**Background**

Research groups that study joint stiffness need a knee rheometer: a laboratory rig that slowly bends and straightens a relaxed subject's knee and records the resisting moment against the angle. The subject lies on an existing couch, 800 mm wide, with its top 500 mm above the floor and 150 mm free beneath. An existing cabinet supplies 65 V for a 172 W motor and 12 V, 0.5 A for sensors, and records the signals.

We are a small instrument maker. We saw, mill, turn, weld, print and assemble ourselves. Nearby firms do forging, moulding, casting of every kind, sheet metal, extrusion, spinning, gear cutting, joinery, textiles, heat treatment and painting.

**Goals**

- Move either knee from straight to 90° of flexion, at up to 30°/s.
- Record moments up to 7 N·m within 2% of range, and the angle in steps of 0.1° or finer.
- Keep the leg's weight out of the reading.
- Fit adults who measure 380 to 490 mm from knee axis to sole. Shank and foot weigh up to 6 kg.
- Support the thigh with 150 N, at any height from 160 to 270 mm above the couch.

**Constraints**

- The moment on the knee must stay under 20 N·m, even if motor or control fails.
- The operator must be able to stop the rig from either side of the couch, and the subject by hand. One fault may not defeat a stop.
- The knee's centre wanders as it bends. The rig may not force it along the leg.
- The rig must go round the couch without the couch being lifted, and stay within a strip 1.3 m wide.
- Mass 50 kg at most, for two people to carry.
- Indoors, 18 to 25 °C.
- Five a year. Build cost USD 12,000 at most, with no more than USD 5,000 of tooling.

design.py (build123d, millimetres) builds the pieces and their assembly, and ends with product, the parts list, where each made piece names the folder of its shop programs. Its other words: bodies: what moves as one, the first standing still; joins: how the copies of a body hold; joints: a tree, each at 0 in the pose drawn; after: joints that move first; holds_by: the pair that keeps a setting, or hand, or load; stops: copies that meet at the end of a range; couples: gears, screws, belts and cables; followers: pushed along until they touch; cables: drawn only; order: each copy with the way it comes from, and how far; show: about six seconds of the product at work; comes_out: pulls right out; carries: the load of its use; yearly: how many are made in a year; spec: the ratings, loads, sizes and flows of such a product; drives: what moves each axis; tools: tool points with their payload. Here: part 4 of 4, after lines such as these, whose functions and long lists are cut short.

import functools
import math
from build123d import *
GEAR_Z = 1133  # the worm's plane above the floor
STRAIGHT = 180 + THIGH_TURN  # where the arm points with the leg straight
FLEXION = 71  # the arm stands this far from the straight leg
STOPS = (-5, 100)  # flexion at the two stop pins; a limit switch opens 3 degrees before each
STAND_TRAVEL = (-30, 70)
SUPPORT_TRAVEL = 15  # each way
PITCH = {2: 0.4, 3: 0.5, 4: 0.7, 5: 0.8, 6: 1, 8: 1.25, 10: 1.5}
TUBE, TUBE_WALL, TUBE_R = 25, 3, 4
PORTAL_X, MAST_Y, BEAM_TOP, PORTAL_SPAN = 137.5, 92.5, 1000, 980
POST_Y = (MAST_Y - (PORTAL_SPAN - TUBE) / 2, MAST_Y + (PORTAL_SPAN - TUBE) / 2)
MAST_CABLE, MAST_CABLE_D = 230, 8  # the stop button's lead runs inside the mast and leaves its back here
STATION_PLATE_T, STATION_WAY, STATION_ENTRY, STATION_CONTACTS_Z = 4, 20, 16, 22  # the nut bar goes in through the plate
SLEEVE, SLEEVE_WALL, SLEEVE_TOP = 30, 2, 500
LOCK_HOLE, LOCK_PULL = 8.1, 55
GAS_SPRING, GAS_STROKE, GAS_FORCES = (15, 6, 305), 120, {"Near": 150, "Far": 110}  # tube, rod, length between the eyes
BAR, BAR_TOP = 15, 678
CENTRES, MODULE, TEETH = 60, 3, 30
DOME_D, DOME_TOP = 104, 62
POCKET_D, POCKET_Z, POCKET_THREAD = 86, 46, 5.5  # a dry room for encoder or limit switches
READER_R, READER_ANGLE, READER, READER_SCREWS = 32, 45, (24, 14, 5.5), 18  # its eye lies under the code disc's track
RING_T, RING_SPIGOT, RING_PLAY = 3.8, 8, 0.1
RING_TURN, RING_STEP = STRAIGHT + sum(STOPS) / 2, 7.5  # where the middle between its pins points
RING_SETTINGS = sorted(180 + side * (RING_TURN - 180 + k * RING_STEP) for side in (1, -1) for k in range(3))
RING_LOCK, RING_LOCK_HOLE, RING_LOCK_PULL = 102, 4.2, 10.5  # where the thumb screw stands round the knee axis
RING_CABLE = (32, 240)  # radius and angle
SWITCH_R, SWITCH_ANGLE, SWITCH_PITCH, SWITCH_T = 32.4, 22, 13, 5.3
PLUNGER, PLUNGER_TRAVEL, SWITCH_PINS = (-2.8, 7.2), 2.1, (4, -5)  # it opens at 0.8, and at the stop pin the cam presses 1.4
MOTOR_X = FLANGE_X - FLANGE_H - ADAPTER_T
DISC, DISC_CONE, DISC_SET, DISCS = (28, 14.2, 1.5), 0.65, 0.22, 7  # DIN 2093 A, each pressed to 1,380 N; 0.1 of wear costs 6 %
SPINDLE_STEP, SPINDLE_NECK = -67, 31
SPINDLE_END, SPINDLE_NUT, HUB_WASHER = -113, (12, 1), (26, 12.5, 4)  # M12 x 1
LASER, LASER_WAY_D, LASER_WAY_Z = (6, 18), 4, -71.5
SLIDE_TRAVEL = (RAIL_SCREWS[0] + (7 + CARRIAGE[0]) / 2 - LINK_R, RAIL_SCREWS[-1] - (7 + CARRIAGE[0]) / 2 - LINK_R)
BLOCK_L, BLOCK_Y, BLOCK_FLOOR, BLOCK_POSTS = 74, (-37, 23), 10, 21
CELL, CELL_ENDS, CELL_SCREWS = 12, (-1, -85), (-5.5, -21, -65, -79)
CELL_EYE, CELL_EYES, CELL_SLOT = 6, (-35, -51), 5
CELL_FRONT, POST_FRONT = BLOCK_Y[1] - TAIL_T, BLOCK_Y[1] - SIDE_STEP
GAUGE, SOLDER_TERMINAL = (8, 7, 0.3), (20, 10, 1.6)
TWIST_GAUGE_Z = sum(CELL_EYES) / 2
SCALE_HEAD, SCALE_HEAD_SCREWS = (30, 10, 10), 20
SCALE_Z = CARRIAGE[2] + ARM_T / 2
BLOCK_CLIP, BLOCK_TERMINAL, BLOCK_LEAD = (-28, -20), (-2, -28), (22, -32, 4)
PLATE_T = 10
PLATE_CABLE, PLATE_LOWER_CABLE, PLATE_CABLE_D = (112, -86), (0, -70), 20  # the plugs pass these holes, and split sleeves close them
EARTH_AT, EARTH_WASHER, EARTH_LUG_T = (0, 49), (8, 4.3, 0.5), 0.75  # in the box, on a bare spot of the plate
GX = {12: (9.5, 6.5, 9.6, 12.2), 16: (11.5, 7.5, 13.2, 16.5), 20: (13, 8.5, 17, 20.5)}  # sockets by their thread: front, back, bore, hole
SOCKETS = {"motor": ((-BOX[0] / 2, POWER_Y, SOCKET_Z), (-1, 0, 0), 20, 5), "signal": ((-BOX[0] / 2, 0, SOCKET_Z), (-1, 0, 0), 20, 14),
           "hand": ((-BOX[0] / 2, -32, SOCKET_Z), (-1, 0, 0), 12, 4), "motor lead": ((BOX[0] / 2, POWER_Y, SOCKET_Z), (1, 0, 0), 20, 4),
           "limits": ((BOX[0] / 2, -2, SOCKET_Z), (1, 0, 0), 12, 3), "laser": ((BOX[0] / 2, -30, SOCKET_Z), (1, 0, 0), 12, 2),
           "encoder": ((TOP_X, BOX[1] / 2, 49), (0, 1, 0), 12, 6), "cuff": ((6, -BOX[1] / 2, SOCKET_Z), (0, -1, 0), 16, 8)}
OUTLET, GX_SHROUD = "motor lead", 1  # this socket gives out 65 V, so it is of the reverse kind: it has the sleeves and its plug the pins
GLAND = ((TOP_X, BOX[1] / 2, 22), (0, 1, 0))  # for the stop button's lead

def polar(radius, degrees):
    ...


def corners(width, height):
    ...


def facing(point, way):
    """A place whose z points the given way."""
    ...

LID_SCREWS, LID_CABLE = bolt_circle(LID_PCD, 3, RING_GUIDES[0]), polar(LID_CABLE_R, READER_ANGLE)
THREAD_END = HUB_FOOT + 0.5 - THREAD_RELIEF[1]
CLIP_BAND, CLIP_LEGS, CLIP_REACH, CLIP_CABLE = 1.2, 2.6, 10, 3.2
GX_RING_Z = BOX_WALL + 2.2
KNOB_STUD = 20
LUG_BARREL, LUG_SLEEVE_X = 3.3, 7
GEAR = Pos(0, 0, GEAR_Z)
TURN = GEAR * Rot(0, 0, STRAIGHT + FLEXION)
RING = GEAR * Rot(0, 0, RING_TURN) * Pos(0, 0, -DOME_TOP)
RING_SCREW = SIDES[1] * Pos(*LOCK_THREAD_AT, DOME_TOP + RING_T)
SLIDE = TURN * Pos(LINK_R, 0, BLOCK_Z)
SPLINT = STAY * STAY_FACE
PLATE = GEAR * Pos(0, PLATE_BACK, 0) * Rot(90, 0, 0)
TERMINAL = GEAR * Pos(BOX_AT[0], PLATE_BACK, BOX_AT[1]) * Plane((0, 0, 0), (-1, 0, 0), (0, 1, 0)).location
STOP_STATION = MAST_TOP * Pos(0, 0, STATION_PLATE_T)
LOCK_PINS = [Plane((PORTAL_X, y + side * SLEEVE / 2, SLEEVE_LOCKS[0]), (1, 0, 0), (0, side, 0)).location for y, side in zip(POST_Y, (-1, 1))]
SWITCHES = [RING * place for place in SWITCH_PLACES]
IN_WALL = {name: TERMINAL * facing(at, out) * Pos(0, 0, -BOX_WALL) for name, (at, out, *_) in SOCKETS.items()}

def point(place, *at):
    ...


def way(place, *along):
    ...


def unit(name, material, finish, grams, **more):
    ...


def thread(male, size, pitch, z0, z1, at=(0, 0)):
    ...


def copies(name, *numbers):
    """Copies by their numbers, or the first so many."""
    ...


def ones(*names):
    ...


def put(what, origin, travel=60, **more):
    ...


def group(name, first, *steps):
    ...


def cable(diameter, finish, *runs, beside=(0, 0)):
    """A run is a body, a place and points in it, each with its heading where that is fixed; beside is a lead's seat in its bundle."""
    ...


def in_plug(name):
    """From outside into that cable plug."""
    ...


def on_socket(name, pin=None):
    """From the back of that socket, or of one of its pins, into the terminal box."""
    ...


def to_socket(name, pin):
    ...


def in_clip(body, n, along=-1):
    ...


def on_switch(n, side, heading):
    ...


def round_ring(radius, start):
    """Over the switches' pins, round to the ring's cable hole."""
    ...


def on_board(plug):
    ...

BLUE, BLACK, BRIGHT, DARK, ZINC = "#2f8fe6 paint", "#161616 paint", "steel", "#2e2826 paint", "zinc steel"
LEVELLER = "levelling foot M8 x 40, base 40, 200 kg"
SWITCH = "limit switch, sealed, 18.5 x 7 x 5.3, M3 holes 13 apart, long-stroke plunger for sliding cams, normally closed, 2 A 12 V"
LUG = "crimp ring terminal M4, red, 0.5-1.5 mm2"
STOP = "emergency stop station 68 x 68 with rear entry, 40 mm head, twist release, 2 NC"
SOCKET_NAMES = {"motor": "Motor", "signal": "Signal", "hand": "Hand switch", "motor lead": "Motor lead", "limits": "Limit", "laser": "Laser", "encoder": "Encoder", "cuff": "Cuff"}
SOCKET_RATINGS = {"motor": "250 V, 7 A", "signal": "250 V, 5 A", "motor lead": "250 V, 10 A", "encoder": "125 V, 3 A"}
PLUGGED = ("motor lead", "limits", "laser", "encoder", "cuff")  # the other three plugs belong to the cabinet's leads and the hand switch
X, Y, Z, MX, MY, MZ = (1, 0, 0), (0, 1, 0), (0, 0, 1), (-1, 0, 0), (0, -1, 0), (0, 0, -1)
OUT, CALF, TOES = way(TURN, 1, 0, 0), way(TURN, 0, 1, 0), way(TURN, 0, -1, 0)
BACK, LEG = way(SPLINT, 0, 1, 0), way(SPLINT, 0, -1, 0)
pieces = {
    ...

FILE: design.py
    "Code disc": unit("optical code disc 68 mm, 2500 lines with index, bonded hub 38", "aluminium", "chrome", 12),
    "Encoder reader": unit("reflective optical encoder module 5 V 25 mA, channels A B Z", "FR4", "green plastic", 2),
    "Limit switch": unit(SWITCH, "pbt", "black plastic", 1), "Switch plunger": unit(SWITCH, "pbt", "red plastic", 0.01),
    "Laser sight": unit("laser pointer module 650 nm 1 mW, 5 V 20 mA, 6 x 18", "brass", "brass", 3),
    "Scale tape": unit("self-adhesive magnetic scale tape 6 x 200, absolute code", "rubber", "black rubber", 6),
    "Scale head": unit("absolute magnetic linear encoder head 5 V 60 mA, SSI", "zinc", "black plastic", 9,
                       threads=[thread(False, 3, PITCH[3], 0, 6, (a * SCALE_HEAD_SCREWS / 2, 0)) for a in (1, -1)]),
    "Strain gauge": unit("dual-grid foil strain gauge, 2 x 350 ohm, 3 mm grids, compensated for aluminium", "polyimide", "amber plastic", 0.03),
    "Twist gauge": unit("full-bridge foil shear rosette, 4 x 350 ohm, compensated for aluminium", "polyimide", "amber plastic", 0.03),
    "Solder terminal": unit("bondable solder terminal strip, 8 pads", "FR4", "copper", 0.6),
    "Cable clip": unit("nylon P-clip 4 mm, 10 wide, M4, black", "pa6", "black plastic", 0.55, flexible=True),
    "Lid bush": unit("flanged rubber cable sleeve for a 6 mm hole, bore 4.2, 5 long", "rubber", "black rubber", 0.15),
    "Plate bush": unit("split flanged rubber cable sleeve for a 20 mm hole, bore 6, 10 long", "rubber", "black rubber", 4),
    "Mast bush": unit("flanged rubber cable sleeve for an 8 mm hole, bore 5.2, 3 long", "rubber", "black rubber", 0.2),
    "Station bush": unit("flanged rubber cable sleeve for a 16 mm hole, bore 5, 10 long", "rubber", "black rubber", 2.5),
    **{name: unit("flanged rubber cable sleeve for a 4 mm hole, bore 2.2, 10 long", "rubber", "black rubber", 0.15) for name in ("Block bush", "Spindle bush")},
    "Board spacer": unit("round spacer M3 x 6, bore 3.2, outside 6, nylon", "pa6", "white plastic", 0.14),
    "Gland": {"bought": "GLAND M12", "finish": "black plastic"},
    "Gland nut": unit("gland lock nut M12 x 1.5", "brass", "nickel", 2, threads=[thread(False, 12, 1.5, 0, 3)]),
    **{f"{SOCKET_NAMES[name]} socket": unit(f"GX aviation connector, {size} mm panel socket, {count} {'sunk sleeves, reverse' if name == OUTLET else 'pins'}, {SOCKET_RATINGS.get(name, '125 V, 5 A')}",
                                            "zinc alloy", "nickel", {12: 6, 16: 12, 20: 19}[size], threads=[thread(True, size, 1, 0, GX[size][0])]) for name, (_, _, size, count) in SOCKETS.items()},
    **{f"{SOCKET_NAMES[name]} plug": unit(f"GX aviation plug GX{size}-{count} {'reverse, with pins and' if name == OUTLET else 'with'} cable clamp, {SOCKET_RATINGS.get(name, '125 V, 5 A')}",
                                          "zinc alloy", "nickel", {12: 13, 16: 24, 20: 41}[size], threads=[thread(False, size, 1, GX_RING_Z, GX[size][0])])
       for name, (_, _, size, count) in SOCKETS.items() if name in PLUGGED},
    **{name: unit(f"panel nut M{size} x 1", "brass", "nickel", grams, threads=[thread(False, size, 1, 0, 2)])
       for name, size, grams in (("Socket nut", 20, 2.4), ("Cuff socket nut", 16, 1.3), ("Small socket nut", 12, 1))},
    "Stop station base": unit(STOP, "abs", "grey plastic", 45), "Stop station lid": unit(STOP, "abs", "yellow plastic", 40),
    "Stop button body": unit(STOP, "pa6", "black plastic", 14), "Stop button head": unit(STOP, "pa6", "red plastic", 14), "Stop button contacts": unit(STOP, "pa6", "grey plastic", 26),
    "Star knob": unit(f"seven-lobe hand knob 40, moulded on a steel stud M8x{KNOB_STUD}", "steel and pa6", "black plastic", 30, threads=[thread(True, 8, PITCH[8], 0, -KNOB_STUD)]),
    "Lock pin": unit("ball lock pin 8 x 40, T handle, stainless, 28 kN double shear", "stainless steel 304", "stainless steel", 33),
    "Travel pin": unit("slotted spring pin ISO 8752 6 x 32, heavy duty, 26.04 kN", "spring steel", "oiled spring steel", 4.3),
    "Anchor pin": unit("slotted spring pin ISO 8752 6 x 35, heavy duty, 26.04 kN", "spring steel", "oiled spring steel", 4.7),
    "Earth lug": unit(LUG, "copper, tinned", "tin", 0.56), "Lug sleeve": unit(LUG, "pvc", "red plastic", 0.08),
    "Earth washer": unit("toothed lock washer DIN 6797 A, M4", "spring steel", ZINC, 0.1),
    "Levelling stud": unit(LEVELLER, ZINC, ZINC, 25.3, threads=[thread(True, 8, PITCH[8], 0, 40)]),
    "Levelling foot": unit(LEVELLER, "pa6", "black plastic", 6.7),
    "Tube plug": unit("tube end plug or cap, plug for tube 40 x 40 x 1-2.5", "polyethylene", "black plastic", 9),
    **{name: {"bought": size} for name, size in {
        "Foot nut": "ISO4032 M8", "Mast screw": "ISO4762 M8x25", "Bar screw": "ISO7380 M6x25", "Seat screw": "ISO7380 M6x20", "Tie screw": "ISO4762 M8x16", "Station screw": "ISO7380 M4x8",
        "Bracket washer": "ISO7089 M8", "Bracket bolt": "ISO4017 M8x40", "Foot washer": "ISO7089 M8", "Flange screw": "ISO10642 M5x20",
        "Motor washer": "ISO7089 M8", "Clutch bolt": "ISO4017 M10x35", "Reader screw": "ISO4762 M2x6", "Cam screw": "ISO4026 M3x6", "Switch screw": "ISO7380 M3x10",
        "Stop pin": "ISO2338 6x14", "Hub nut": "ISO4035 M12x1", "End block screw": "ISO7380 M3x20",
        "Block screw": "ISO4762 M4x14", "Head screw": "ISO7380 M3x8",
        "Splint screw": "ISO10642 M4x10", "Clip screw": "ISO7380 M4x8", "Board screw": "ISO4762 M3x16", "Box screw": "ISO4762 M4x75", "Earth screw": "ISO4762 M4x10"}.items()},
    **{name: {"bought": size, "finish": finish} for name, size, finish in (
        ("Cover screw", "ISO4762 M6x20", BLUE), ("Lid screw", "ISO10642 M3x10", BLUE), ("End screw", "ISO7380 M5x16", BLUE),
        ("Motor screw", "ISO4762 M8x50", "blackened steel"), ("Motor nut", "ISO4032 M8", "blackened steel"), ("Stop screw", "ISO4762 M4x25", "blackened steel"),
        ("Foot screw", "ISO4762 M8x20", ZINC), ("Side screw", "ISO7380 M3x10", ZINC), ("Link screw", "ISO7380 M4x16", ZINC), ("Thigh screw", "ISO10642 M5x16", ZINC),
        ("Tab screw", "ISO7380 M4x20", ZINC), ("Rail screw", "ISO4762 M4x20", ZINC), ("Fitting screw", "ISO10642 M4x25", ZINC))},
}
pieces["Spindle"]["threads"] = [thread(True, *SPINDLE_NUT, SPINDLE_END, THREAD_END)]

MOTOR_PARTS = ones("Motor front cap", "Motor stator", "Motor rear cap", "Motor rotor") + copies("Motor coil", 8) + copies("Motor bearing", 2)
STOP_LID = ones("Stop station lid", "Stop button body", "Stop button head", "Stop button contacts")
GAS_SPRINGS = [ones(f"{side} gas spring tube", f"{side} gas spring rod") for side in GAS_FORCES]
bodies = {
    "stand": ones("Tie tube"),
    "portal": ones("Near post", "Far post", "Beam", "Mast", "Stub", "Station plate", "Stop station base", "Station bush", "Mast bush", "Mast nut bar", "Drive plate", "Bracket nut bar", "Housing",
                   "Rating plate", "Input flange", "Input seal", "End shim", "End cover", "Input bearing cup", "End bearing cup", "Motor adapter", "Encoder reader", "Sensor lid", "Lid bush",
                   "Sensor board", "Box wall", "Box lid", "Gland", "Gland nut", "Cuff socket nut", "Earth washer", "Earth lug", "Lug sleeve", "Earth screw",
                   *[f"{name} socket" for name in SOCKET_NAMES.values()], *[f"{SOCKET_NAMES[name]} plug" for name in PLUGGED])
    + [part for part in MOTOR_PARTS if part != "Motor rotor-1"] + STOP_LID + [tube for tube, _ in GAS_SPRINGS] + ["Cable clip-3", "Clip screw-3"]
    + [copy for name, count in {"Tube cap": 3, "Travel pin": 2, "Post spacer": 2, "Plate bush": 2, "Mast screw": 3, "Bracket washer": 2, "Bracket bolt": 2, "Cover gasket": 2, "Side cover": 2, "Cover screw": 16,
                                "Output seal": 2, "Output shim": 2, "Output bearing cup": 2, "Lid screw": 3, "Shoulder screw": 2, "Plug ring": 2, "Oil plug": 2, "Foot washer": 4, "Foot screw": 4,
                                "End gasket": 2, "Flange screw": 4, "End screw": 4, "Motor screw": 4, "Motor washer": 4, "Motor nut": 4, "Reader screw": 2,
                                "Station screw": 2, "Board spacer": 4, "Board screw": 4, "Box screw": 4, "Socket nut": 3, "Small socket nut": 4}.items()
       for copy in copies(name, count)],
    "support": ones("Bracket web", "Outer cheek", "Inner cheek", "Bar seat", "Support bar", "Support sleeve", "Thigh seat", "Thigh plate")
    + copies("Bar screw", 2) + copies("Seat screw", 2) + copies("Thigh screw", 4) + ["Threaded boss-7", "Star knob-3"],
    "ring": ["Stop ring-1", "Lid bush-2"] + copies("Stop pin", 2) + copies("Limit switch", 2) + copies("Switch screw", 4),
    "thumb screw": ones("Thumb screw"),
    # The motor's bearings and the stop button's head move inside their units, but stand still with the portal here
    "worm": ones("Worm", "Input bearing cone", "End bearing cone", "Motor rotor", "Motor key"),
    # Over 14 N m the spindle slips in the hollow shaft's bushes; wheel and arm are one body here
    "arm": ones("Worm wheel", "Hollow shaft", "Wheel key", "Wheel spacer", "Spindle", "Pressure sleeve", "Spring cup", "Clutch spacer", "Clutch bolt", "Code disc", "Limit cam", "Cam screw",
                "Clutch shim", "Laser sight", "Spindle bush", "Arm hub", "Arm", "Hub washer", "Hub nut", "Rail", "Rail end block", "End block screw", "Scale tape")
    + copies("Output bearing cone", 2) + copies("Clutch bush", 2) + copies("Friction washer", 2) + copies("Spindle key", 2) + copies("Disc spring", DISCS) + copies("Rail screw", 3)
    + copies("Stop sleeve", 2) + copies("Stop screw", 2) + ["Cable clip-2", "Clip screw-2"],
    "cuff": ones("Ball carriage", "Carriage block", "Side plate", "Reader plate", "Scale head", "Sensing link", "Solder terminal", "Block bush", "Splint fitting", "Splint stay", "Splint",
                 "Splint liner", "Splint pad", "Twist gauge", "Ankle strap", "Calf strap", "Foot strap", "Cable clip", "Clip screw")
    + copies("Block screw", 4) + copies("Side screw", 4) + copies("Head screw", 2) + copies("Strain gauge", 2) + copies("Link screw", 2) + copies("Tab screw", 2) + copies("Fitting screw", 2)
    + copies("Splint bush", 4) + copies("Splint screw", 4),
    **{f"lock pin {n}": [f"Lock pin-{n}"] for n in (1, 2)},
    **{f"plunger {n}": [f"Switch plunger-{n}"] for n in (1, 2)},
}

# Welds are MIG fillets, those of the portal TIG; stand and portal are welded in one jig, so that the posts slide in both sleeves.
# Hub nut, cam screw, shoulder screws and the screws of arm and link get threadlocker, the stop pins retaining compound; none comes near the splint's ABS, whose bushes are set in epoxy.
joins = [
    *[pair + ["weld"] for n in (1, 2) for pair in (["Tie tube-1", f"Tie plate-{n}"], [f"Stand sleeve-{n}", f"Foot tube-{n}"], [f"Threaded boss-{n + 4}", f"Stand sleeve-{n}"])],
    *[[f"Threaded boss-{n + 7}", f"Foot tube-{(n + 1) // 2}", "weld"] for n in range(1, 5)], *[[f"Anchor pin-{n}", f"Stand sleeve-{n}", "press"] for n in (1, 2)],
    *[[f"Stand gusset-{n}", f"{to}-{(n + 1) // 2}", "weld"] for n in range(1, 5) for to in ("Foot tube", "Stand sleeve")],
    *[[f"{name}-{n}", f"Foot tube-{(n + 1) // 2}", how] for n in range(1, 5) for name, how in (("Threaded boss", "weld"), ("Tube plug", "press"))],
    *[["Beam-1", to, "weld"] for to in ones("Near post", "Far post", "Mast", "Stub")],
    *[[cap, to, "weld"] for cap, to in zip(copies("Tube cap", 3), ones("Near post", "Far post", "Stub"))],
    ["Station plate-1", "Mast-1", "weld"], ["Station bush-1", "Stop station base-1", "press"], ["Mast bush-1", "Mast-1", "press"], ["Travel pin-1", "Near post-1", "press"], ["Travel pin-2", "Far post-1", "press"],
    *[[side, to, "weld"] for side in ones("Outer cheek", "Inner cheek") for to in ones("Bracket web", "Bar seat")],
    ["Support sleeve-1", "Support bar-1", "weld"], ["Threaded boss-7", "Support sleeve-1", "weld"],
    ["Input bearing cone-1", "Worm-1", "press"], ["End bearing cone-1", "Worm-1", "press"], ["Input seal-1", "Input flange-1", "press"],
    ["Worm wheel-1", "Hollow shaft-1", "press"], *[[bush, "Hollow shaft-1", "press"] for bush in copies("Clutch bush", 2)],
    *[pair + ["press"] for n in (1, 2) for pair in ([f"Output bearing cone-{n}", "Hollow shaft-1"], [f"Output seal-{n}", f"Side cover-{n}"], [f"Stop pin-{n}", "Stop ring-1"])],
    ["Lid bush-1", "Sensor lid-1", "press"], ["Lid bush-2", "Stop ring-1", "press"], ["Block bush-1", "Carriage block-1", "press"],
    *[[bush, "Drive plate-1", "press"] for bush in copies("Plate bush", 2)], ["Spindle bush-1", "Spindle-1", "press"],
    ["Code disc-1", "Pressure sleeve-1", "glue"], ["Laser sight-1", "Spindle-1", "glue"], ["Arm hub-1", "Arm-1", "weld"], ["Scale tape-1", "Arm-1", "glue"],
    *[[gauge, "Sensing link-1", "glue"] for gauge in copies("Strain gauge", 2) + ["Twist gauge-1"]], ["Solder terminal-1", "Carriage block-1", "glue"],
    *[[soft, "Splint-1", "glue"] for soft in ones("Splint liner", "Ankle strap", "Calf strap", "Foot strap")],
    *[[bush, "Splint-1", "glue"] for bush in copies("Splint bush", 4)], ["Splint pad-1", "Splint liner-1", "glue"],
    ["Rating plate-1", "Housing-1", "glue"], ["Box wall-1", "Drive plate-1", "glue"],
]


def stand_side(n, inner):
    """A foot tube with its sleeve and gas spring; inner is the way to the couch."""
    return group(f"side {n}", f"Foot tube-{n}", put(f"Stand sleeve-{n}", Z), put(f"Stand gusset-{2 * n - 1}", X), put(f"Stand gusset-{2 * n}", MX),
                 put(copies("Threaded boss", 2 * n - 1, 2 * n), MZ, 20), put(f"Threaded boss-{n + 4}", X), put(copies("Threaded boss", 2 * n + 6, 2 * n + 7), inner),
                 put(f"Tube plug-{2 * n - 1}", MX), put(f"Tube plug-{2 * n}", X), put(GAS_SPRINGS[n - 1], Z, 430), put(f"Anchor pin-{n}", inner))


WHEEL_PARTS = ones("Hollow shaft", "Wheel key", "Worm wheel", "Wheel spacer") + copies("Clutch bush", 2) + copies("Output bearing cone", 2) + copies("Output bearing cup", 2)
order = [
    {"put": ["Tie tube-1"]}, put("Tie plate-1", MY), put("Tie plate-2", Y),
    stand_side(1, Y), put("@side 1", MY), put(copies("Tie screw", 2), Y), stand_side(2, MY), put("@side 2", Y), put(copies("Tie screw", 3, 4), MY),
    *[step for n in range(1, 5) for step in (group(f"foot {n}", f"Foot nut-{n}", put([f"Levelling stud-{n}", f"Levelling foot-{n}"], MZ)), put(f"@foot {n}", MZ))],
    group("support bar", "Support bar-1", put("Support sleeve-1", Y), put("Threaded boss-7", MX)),
    group("bracket", "Bar seat-1", put("Outer cheek-1", X), put("Inner cheek-1", MX), put("Bracket web-1", MY)),
    group("portal", "Beam-1", put("Near post-1", MY), put("Far post-1", Y), put("Mast-1", Z), put("Station plate-1", Z), put("Stub-1", X), put(copies("Tube cap", 2), Z), put("Tube cap-3", X),
          put(copies("Post spacer", 2), Y, 30), put("@support bar", MZ, 420), put("@bracket", MZ, 150), put(copies("Bar screw", 2), Z), put("Bracket nut bar-1", MZ, 140),
          put(copies("Bracket washer", 2), MY), put(copies("Bracket bolt", 2), MY)),
    put("@portal", Z, 230), put(copies("Travel pin", 2), MX), put("Lock pin-1", MY), put("Lock pin-2", Y),
    put(copies("Star knob", 2), X), put("Star knob-3", MX),
    put("Thigh seat-1", Z), put(copies("Seat screw", 2), MZ), put("Thigh plate-1", Z), put(copies("Thigh screw", 4), Z),
    put("Mast nut bar-1", Z, 420), put("Drive plate-1", Y), put(copies("Mast screw", 3), Y), put("Mast bush-1", Y), put(copies("Plate bush", 2), MY),
    put("Stop station base-1", Z), put(copies("Station screw", 2), Z), put("Station bush-1", Z), put(STOP_LID, Z),
    group("worm", "Worm-1", put(ones("Input bearing cone", "Input bearing cup"), MX, 80)),
    group("flange", "Input flange-1", put("Input seal-1", X)),
    group("wheel", "Hollow shaft-1", put("Clutch bush-1", Z), put("Clutch bush-2", MZ), put("Wheel key-1", MY), put("Worm wheel-1", Z, 80), put("Wheel spacer-1", Z),
          put(["Output bearing cone-1", "Output bearing cup-1"], Z), put(["Output bearing cone-2", "Output bearing cup-2"], MZ)),
    group("upper cover", "Side cover-1", put("Output seal-1", MZ), put("Encoder reader-1", Z), put(copies("Reader screw", 2), Z)),
    group("lower cover", "Side cover-2", put("Output seal-2", Z)),
    group("ring", "Stop ring-1", put(copies("Stop pin", 2), Z), *[put([f"Limit switch-{n}", f"Switch plunger-{n}"], Z) for n in (1, 2)], put(copies("Switch screw", 4), Z), put("Lid bush-2", MZ)),
    group("spindle", "Spindle-1", put("Laser sight-1", MZ), put("Spindle bush-1", TOES), put("Limit cam-1", Z, 140), put("Cam screw-1", way(TURN, -1, 0, 0)), put("Friction washer-2", Z, 140)),
    group("motor", "Motor key-1", put(MOTOR_PARTS, Z, 80)),
    group("drive", "Housing-1", put(copies("Plug ring", 2), Y), put(copies("Oil plug", 2), Y), put("Cable clip-3", Y), put("Clip screw-3", Y),
          put("Rating plate-1", MY), put("@wheel", Z, 110), put("@worm", MX, 200, aside={part: [0, 8, 0] for part in WHEEL_PARTS}),
          put("End gasket-1", MX), put("@flange", MX), put(copies("Flange screw", 4), MX),
          put(ones("End bearing cone", "End bearing cup"), X), put("End shim-1", X), put("End gasket-2", X), put("End cover-1", X), put(copies("End screw", 4), X),
          put("Output shim-1", Z), put("Cover gasket-1", Z), put("@upper cover", Z), put(copies("Cover screw", 8), Z),
          put("Output shim-2", MZ), put("Cover gasket-2", MZ), put("@lower cover", MZ), put(copies("Cover screw", *range(9, 17)), MZ),
          put("@spindle", MZ, 170), put("Friction washer-1", Z), put("Spindle key-1", OUT, 10), put("Pressure sleeve-1", Z), put("Clutch shim-1", Z), put("Spring cup-1", Z),
          *[put(disc, Z) for disc in copies("Disc spring", DISCS)], put("Clutch spacer-1", Z), put("Clutch bolt-1", Z), put("Code disc-1", Z),
          put("Sensor lid-1", Z), put(copies("Lid screw", 3), Z), put("Lid bush-1", Z),
          put("@ring", MZ), put(copies("Shoulder screw", 2), MZ), put("Thumb screw-1", MZ), put("Spindle key-2", OUT, 20),
          put("Motor adapter-1", MX), put("@motor", MX), put(copies("Motor screw", 4), MX, 80),
          *[{"put": [f"{name}-{n}"], "path": [[22, 0, 0], [0, 0, -math.copysign(50, x)]]} for name in ("Motor washer", "Motor nut") for n, (x, _) in enumerate(corners(1, 1), 1)]),
    put("@drive", MY), put(copies("Foot washer", 4), MY, 15), put(copies("Foot screw", 4), MY, 25),
    group("splint", "Splint-1", put(copies("Splint bush", 4), BACK), put("Splint stay-1", LEG, 30), put(copies("Splint screw", 4), BACK),
          {"put": ones("Splint liner"), "path": [way(SPLINT, -3, -8, 0), way(SPLINT, 0, 0, -80)]}, put("Splint pad-1", LEG, 30),
          {"put": ones("Ankle strap", "Calf strap", "Foot strap"), "in_place": "wound"}),
    group("link", "Sensing link-1", put(copies("Strain gauge", 2) + ["Twist gauge-1"], TOES), put("Splint fitting-1", CALF), put(copies("Tab screw", 2), CALF)),
    group("block", "Carriage block-1", put("Block bush-1", Z)),
    group("arm", "Arm-1", put("Arm hub-1", Z), put("Scale tape-1", TOES), put(ones("Rail", "Ball carriage"), MZ), put(copies("Stop sleeve", 2), MZ), put(copies("Stop screw", 2), MZ),
          put(copies("Rail screw", 1, 3), MZ), put("Rail screw-2", MZ, aside={"Ball carriage-1": way(TURN, 60, 0, 0)}),
          put("Rail end block-1", MZ), put("End block screw-1", MZ), put("Cable clip-2", TOES), put("Clip screw-2", TOES),
          put("@block", MZ), put(copies("Block screw", 4), MZ), put("Solder terminal-1", MZ), put("Cable clip-1", MZ), put("Clip screw-1", MZ),
          put("Side plate-1", CALF), put(copies("Side screw", 2), CALF),
          put("Reader plate-1", TOES), put(copies("Side screw", 3, 4), TOES), put("Scale head-1", Z), put(copies("Head screw", 2), TOES),
          put("@link", MZ), put(copies("Link screw", 2), CALF)),
    put("@arm", MZ, 45), put("Hub washer-1", MZ), put("Hub nut-1", MZ), put("@splint", MZ, 30), put(copies("Fitting screw", 2), Z, 30),
    put("Earth washer-1", Y), put(ones("Earth lug", "Lug sleeve"), Y), put("Earth screw-1", Y), put(copies("Board spacer", 4), Y), put("Sensor board-1", Y), put(copies("Board screw", 4), Y),
    group("box", "Box wall-1", put("Gland-1", Z), put("Gland nut-1", MZ, 15),
          *[put(f"{SOCKET_NAMES[name]} socket-1", way(IN_WALL[name], 0, 0, -1), 16) for name in reversed(SOCKETS)],
          put(copies("Socket nut", 2) + ["Small socket nut-1"], X), put(["Socket nut-3"] + copies("Small socket nut", 2, 3), MX), put("Small socket nut-4", Z), put("Cuff socket nut-1", MZ)),
    put("@box", Y), put("Box lid-1", Y), put(copies("Box screw", 4), Y, 90),
    *[put(f"{SOCKET_NAMES[name]} plug-1", way(IN_WALL[name], 0, 0, 1), 30) for name in PLUGGED],
]

# The cabinet, which stands apart, has the fused mains inlet, the supplies, the chopper driver, the safety relay, two contactors and the 18-bit converter.
# 65 V, 5.5 A a phase at most: 6.3 A fuse > both contactors > chopper driver, 1/16 steps > motor socket (7 A) > motor lead socket (10 A) > four leads of 0.75 mm2 > the two phases.
# The driver is set to 2 A, which gives three times the clutch's torque and keeps the motor's case cool enough to touch.
# Earth: the motor socket's fifth pin > green and yellow lead > lug on the drive plate; mast, gearbox, motor and box are bonded to it by their screws, on seats scraped bare.
# 12 V, 0.3 A: cabinet > signal socket > harness > the board's fuse > regulator, stop circuit and limit switches.
# 5 V, 0.15 A: regulator > two gauge bridges (28 mA) and scale head (60 mA) by the black cable, encoder (25 mA) by the white one, laser (20 mA) by its twin lead.
# Signals: the force bridge and the twist bridge, each whole on the link, are amplified on the board > signal socket; encoder A B Z and the scale's clock and data go on to it as they are.
# The knee's moment is force x radius + twist, whichever strap bears. The scale is absolute, so the radius is known at power-on.
# Stop circuit, two channels of 30 mA, normally closed: stop button, then the subject's hand switch; one channel switches 12 V, the other 0 V > signal socket > safety relay.
# The relay drops both contactors, and stays out until it is reset by hand. Nothing bridges it. Opening the straps frees the leg.
# Each limit switch has a line of its own > signal socket > a relay in the contactors' coil circuit, behind the safety relay.
# To drive off a limit, a key bridges only these two relays while it is held, and the open switch still blocks its own direction at the driver. There is no brake and no fan.
# Motor, cuff, encoder, stop ring and laser are wired on the bench and come off with their plugs; the stop button's lead ends on screw terminals.
# The wall's sockets reach the board by keyed JST XH plugs, in the open box. These, the cabinet's two leads and the hand switch on its lead are not drawn
GAUGE_Y, TERMINAL_Z, LUG_Z = CELL_FRONT - CELL - GAUGE[2], -BLOCK_FLOOR - SOLDER_TERMINAL[2], EARTH_WASHER[2] + LUG_BARREL / 2
cables = [
    *[cable(2, f"{colour} plastic",
            ("portal", GEAR, (MOTOR_X - 65, -CENTRES, 47, Z), (MOTOR_X - 65, -CENTRES, 57, Z), (-176, -48, 74), (-156, -18, 80), (-140, 14, 68), (-122, 52, 50), (-94, 98, 29), (-50, 144, 23)),
            in_plug("motor lead"), beside=seat)
      for colour, seat in zip(("green", "white", "yellow", "red"), corners(2.1, 2.1))],
    *[cable(2, f"{colour} plastic", on_socket("motor lead", start), to_socket("motor", end)) for colour, start, end in (("green", 0, 0), ("white", 1, 4), ("yellow", 2, 3), ("red", 3, 1))],
    cable(2, "#9acd32 plastic", ("portal", TERMINAL, (EARTH_AT[0] + LUG_SLEEVE_X + 4, EARTH_AT[1], LUG_Z, X), (EARTH_AT[0] + 18, EARTH_AT[1], LUG_Z, X), (27, 47, 12), (16, 44, 24), (-4, 40, 28)),
          to_socket("motor", 2)),

    cable(4, "white plastic",
          ("portal", GEAR, (*LID_CABLE, POCKET_Z + READER[2], Z), (*LID_CABLE, DOME_TOP + 5, Z), (21, 44, 86), (-2, 66, 102), (-22, 98, 114), (-6, 124, 111), (35, 125, 105), (72, 134, 107), (94, 154, 103)),
          in_plug("encoder")),
    cable(4, "black rubber",
          ("cuff", SLIDE, (BLOCK_TERMINAL[0] - 8, BLOCK_CLIP[1] - CLIP_REACH, TERMINAL_Z - 2, MX)), in_clip("cuff", 1),
          ("arm", TURN, (229, -64, -176), (188, -121, -191), (144, -146, -197), (109, -117, -176), (108, -58, -139)), in_clip("arm", 2, 1),
          ("portal", GEAR, (-84, -22, -84), (-98, 18, -70), (-122, 58, -50), (-104, 94, -22), (-52, 88, -8)), in_clip("portal", 3),
          ("portal", GEAR, (45, 82, -17), (82, 82, -33), (104, 81, -64)), ("portal", PLATE, (*PLATE_CABLE, PLATE_T + 2, MZ), (*PLATE_CABLE, 0, MZ)),
          ("portal", GEAR, (110, 134, -104), (100, 143, -136), (84, 151, -136)), in_plug("cuff")),
    *[cable(0.5, "red plastic", ("cuff", SLIDE, (x, GAUGE_Y, z + 3, (0, -1, 1)), (x, GAUGE_Y - 4, z + 10), (x, GAUGE_Y - 6, -22), (x, -12, -15), (x, BLOCK_TERMINAL[1] + 3, TERMINAL_Z - 0.3, MY)))
      for z, pad in ((CELL_EYES[0], 0.6), (TWIST_GAUGE_Z, 1.8), (CELL_EYES[1], 3)) for x in (-pad, pad)],  # each is a twin lead
    cable(1.5, "grey plastic", ("cuff", SLIDE, (SCALE_HEAD[0] / 2, BLOCK_LEAD[1], SCALE_Z, X), (*BLOCK_LEAD[:2], 24, MZ), (*BLOCK_LEAD[:2], -BLOCK_FLOOR, MZ),
                                (15, BLOCK_LEAD[1] + 1, -17), (BLOCK_TERMINAL[0] + 7, BLOCK_TERMINAL[1] - 2, TERMINAL_Z - 0.7, (-1, 0, 0.6)))),
    cable(1.2, "red plastic",
          ("arm", TURN, (0, 0, SPINDLE_END + LASER[1], Z), (0, 0, LASER_WAY_Z - 4, Z), (0, -4, LASER_WAY_Z, MY), (0, -SPINDLE_NECK / 2 - 2, LASER_WAY_Z, MY)),
          ("portal", GEAR, (-23, 22, -78), (-27, 36, -90), (-24, 60, -90), (-10, 86, -75)), ("portal", PLATE * Pos(-1.9, 0, 0), (*PLATE_LOWER_CABLE, PLATE_T + 2, MZ), (*PLATE_LOWER_CABLE, 0, MZ)),
          ("portal", GEAR, (-8, 138, -64), (-10, 151, -48)), in_plug("laser")),
    cable(1, "blue plastic", on_switch(2, 1, Z), ("ring", RING, (*polar(SWITCH_R + 5.5, 184), RING_SPIGOT + 6.5)), on_switch(1, -1, MZ)),
    *[cable(1, "blue plastic", on_switch(n, side, Z), round_ring(radius, start)) for n, side, radius, start in ((1, 1, 38, 220), (1, -1, 39.5, 208), (2, -1, 41, 166))],
    cable(3, "grey plastic",
          ("ring", RING, (*polar(*RING_CABLE), RING_SPIGOT + 1, MZ), (*polar(*RING_CABLE), -RING_T - 3, MZ)), ("portal", GEAR, (11, 38, -79), (25, 50, -76), (22, 67, -71), (6, 75, -68), (-3, 87, -68)),
          ("portal", PLATE * Pos(0.9, 0, 0), (*PLATE_LOWER_CABLE, PLATE_T + 2, MZ), (*PLATE_LOWER_CABLE, 0, MZ)), ("portal", GEAR, (-12, 136, -56), (-20, 148, -28)), in_plug("limits")),
    cable(5, "grey plastic",
          ("portal", STOP_STATION, (0, 0, STATION_CONTACTS_Z, MZ), (0, 0, -20, MZ)),
          ("portal", Pos(PORTAL_X, MAST_Y, BEAM_TOP + MAST_CABLE), (0, -6, 16, MZ), (0, TUBE / 2 - TUBE_WALL + 0.5, 0, Y), (0, TUBE / 2 + 2, 0, Y), (-8, 32, 2)),
          ("portal", TERMINAL * facing(*GLAND), (0, 0, 24, MZ), (0, 0, -12, MZ)), on_board("stop")),
    *[cable(thickness, "grey plastic", on_socket(name), on_board(name)) for name, thickness in (("signal", 4), ("hand", 2.5), ("limits", 2), ("laser", 2), ("encoder", 3), ("cuff", 3))],
]

RING_LOCK_TURN = round(360 * RING_LOCK_PULL / PITCH[4])
product = {
    "name": "Knee joint rheometer",
    "yearly": 5,
    "pieces": pieces, "bodies": bodies, "joins": joins,
    "joints": [
        *[{"name": f"lock {n}", "type": "slide", "on": "stand", "moves": f"lock pin {n}", "at": point(place, 0, 0, 0), "axis": way(place, 0, 0, 1), "range": [0, LOCK_PULL],
           "comes_out": True} for n, place in enumerate(LOCK_PINS, 1)],
        # The gas springs bear the portal while it is set, the lock pins hold it, and the knobs clamp out its play.
        # Knobs and bracket bolts are slackened to set a height; that half turn is no joint here
        {"name": "stand height", "type": "slide", "on": "stand", "moves": "portal", "at": [PORTAL_X, POST_Y[0], SLEEVE_TOP], "axis": [0, 0, 1], "range": list(STAND_TRAVEL),
         "after": {"lock 1": LOCK_PULL, "lock 2": LOCK_PULL}, "holds_by": ["Lock pin-1", "Near post-1"]},
        {"name": "thigh height", "type": "slide", "on": "portal", "moves": "support", "at": [PORTAL_X, POST_Y[1], BAR_TOP], "axis": [0, 0, 1],
         "range": [-SUPPORT_TRAVEL, SUPPORT_TRAVEL], "holds_by": ["Star knob-3", "Far post-1"]},
        {"name": "knee", "type": "hinge", "on": "portal", "moves": "arm", "at": [0, 0, GEAR_Z], "axis": [0, 0, 1], "range": [end - FLEXION for end in STOPS]},
        {"name": "ring lock", "type": "screw", "on": "portal", "moves": "thumb screw", "at": point(RING_SCREW, 0, 0, 0), "axis": [0, 0, -1], "pitch": PITCH[4],
         "range": [0, RING_LOCK_TURN], "comes_out": True},
        {"name": "stop ring", "type": "hinge", "on": "portal", "moves": "ring", "at": point(RING, 0, 0, 0), "axis": [0, 0, 1], "range": [RING_SETTINGS[0] - RING_TURN, RING_SETTINGS[-1] - RING_TURN],
         "after": {"ring lock": RING_LOCK_TURN, "knee": 180 - STRAIGHT - FLEXION}, "holds_by": ["Thumb screw-1", "Stop ring-1"]},
        {"name": "worm", "type": "hinge", "on": "portal", "moves": "worm", "at": [0, -CENTRES, GEAR_Z], "axis": [1, 0, 0]},
        {"name": "slide", "type": "slide", "on": "arm", "moves": "cuff", "at": point(SLIDE, 0, 0, 0), "axis": OUT, "range": [round(v, 1) for v in SLIDE_TRAVEL]},
        *[{"name": f"limit {n}", "type": "slide", "on": "ring", "moves": f"plunger {n}", "at": point(place, *PLUNGER, SWITCH_T / 2), "axis": way(place, 0, -1, 0), "range": [0, PLUNGER_TRAVEL]}
          for n, place in enumerate(SWITCHES, 1)],
    ],
    "followers": [{"joint": f"limit {n}", "between": [f"Switch plunger-{n}", "Limit cam-1"], "toward": -1} for n in (1, 2)],
    "stops": [
        *[{"joint": "knee", "at": end - FLEXION, "between": ["Limit cam-1", pin]} for end, pin in zip(STOPS[::-1], copies("Stop pin", 2))],
        *[{"joint": "stand height", "at": end, "between": ["Travel pin-1", "Stand sleeve-1"]} for end in STAND_TRAVEL],
        *[{"joint": "thigh height", "at": end, "between": ["Bracket bolt-1", "Bracket web-1"]} for end in (-SUPPORT_TRAVEL, SUPPORT_TRAVEL)],
        *[{"joint": "slide", "at": round(end, 1), "between": ["Ball carriage-1", stop]} for end, stop in zip(SLIDE_TRAVEL, copies("Stop screw", 2))],
    ],
    "couples": [{"follows": "worm", "drive": "knee", "ratio": -TEETH, "between": ["Worm-1", "Worm wheel-1"]}],
    # At full current, motor and worm could give 130 N m (8 N m x 30 x 0.55). The clutch passes 16 at most, with a leg on the arm.
    "drives": [{"joint": "knee", "by": ["Motor stator-1", "Motor rotor-1"], "rated": 14, "peak": 16, "speed": 30, "brake": False}],
    "tools": [{"on": "Splint stay-1", "at": point(SPLINT, 0, -40, 0), "payload_kg": 6}],
    "carries": [{"on": ["Splint stay-1"], "newtons": 60}, {"on": ["Thigh plate-1"], "newtons": 150}],
    "cables": cables, "order": order,
    "show": [{"move": {"lock 1": LOCK_PULL, "lock 2": LOCK_PULL}, "seconds": 0.4}, {"move": {"stand height": 20, "thigh height": 10, "slide": 60}, "seconds": 0.8},
             {"move": {"lock 1": 0, "lock 2": 0}, "seconds": 0.4}, {"move": {"knee": -FLEXION, "slide": 70}, "seconds": 2.4},
             {"move": {"knee": 90 - FLEXION, "slide": 55}, "seconds": 3}, {"move": {"knee": 0, "slide": 60}, "seconds": 0.7}],
    "spec": {"grams": 36000,
             "volts": 65, "watts": 172, "loads": [{"joint": "knee", "newton_metres": 16}, {"on": "Splint stay-1", "newtons": 90, "way": TOES, "at": point(SPLINT, 0, 0, 0)}]},
}
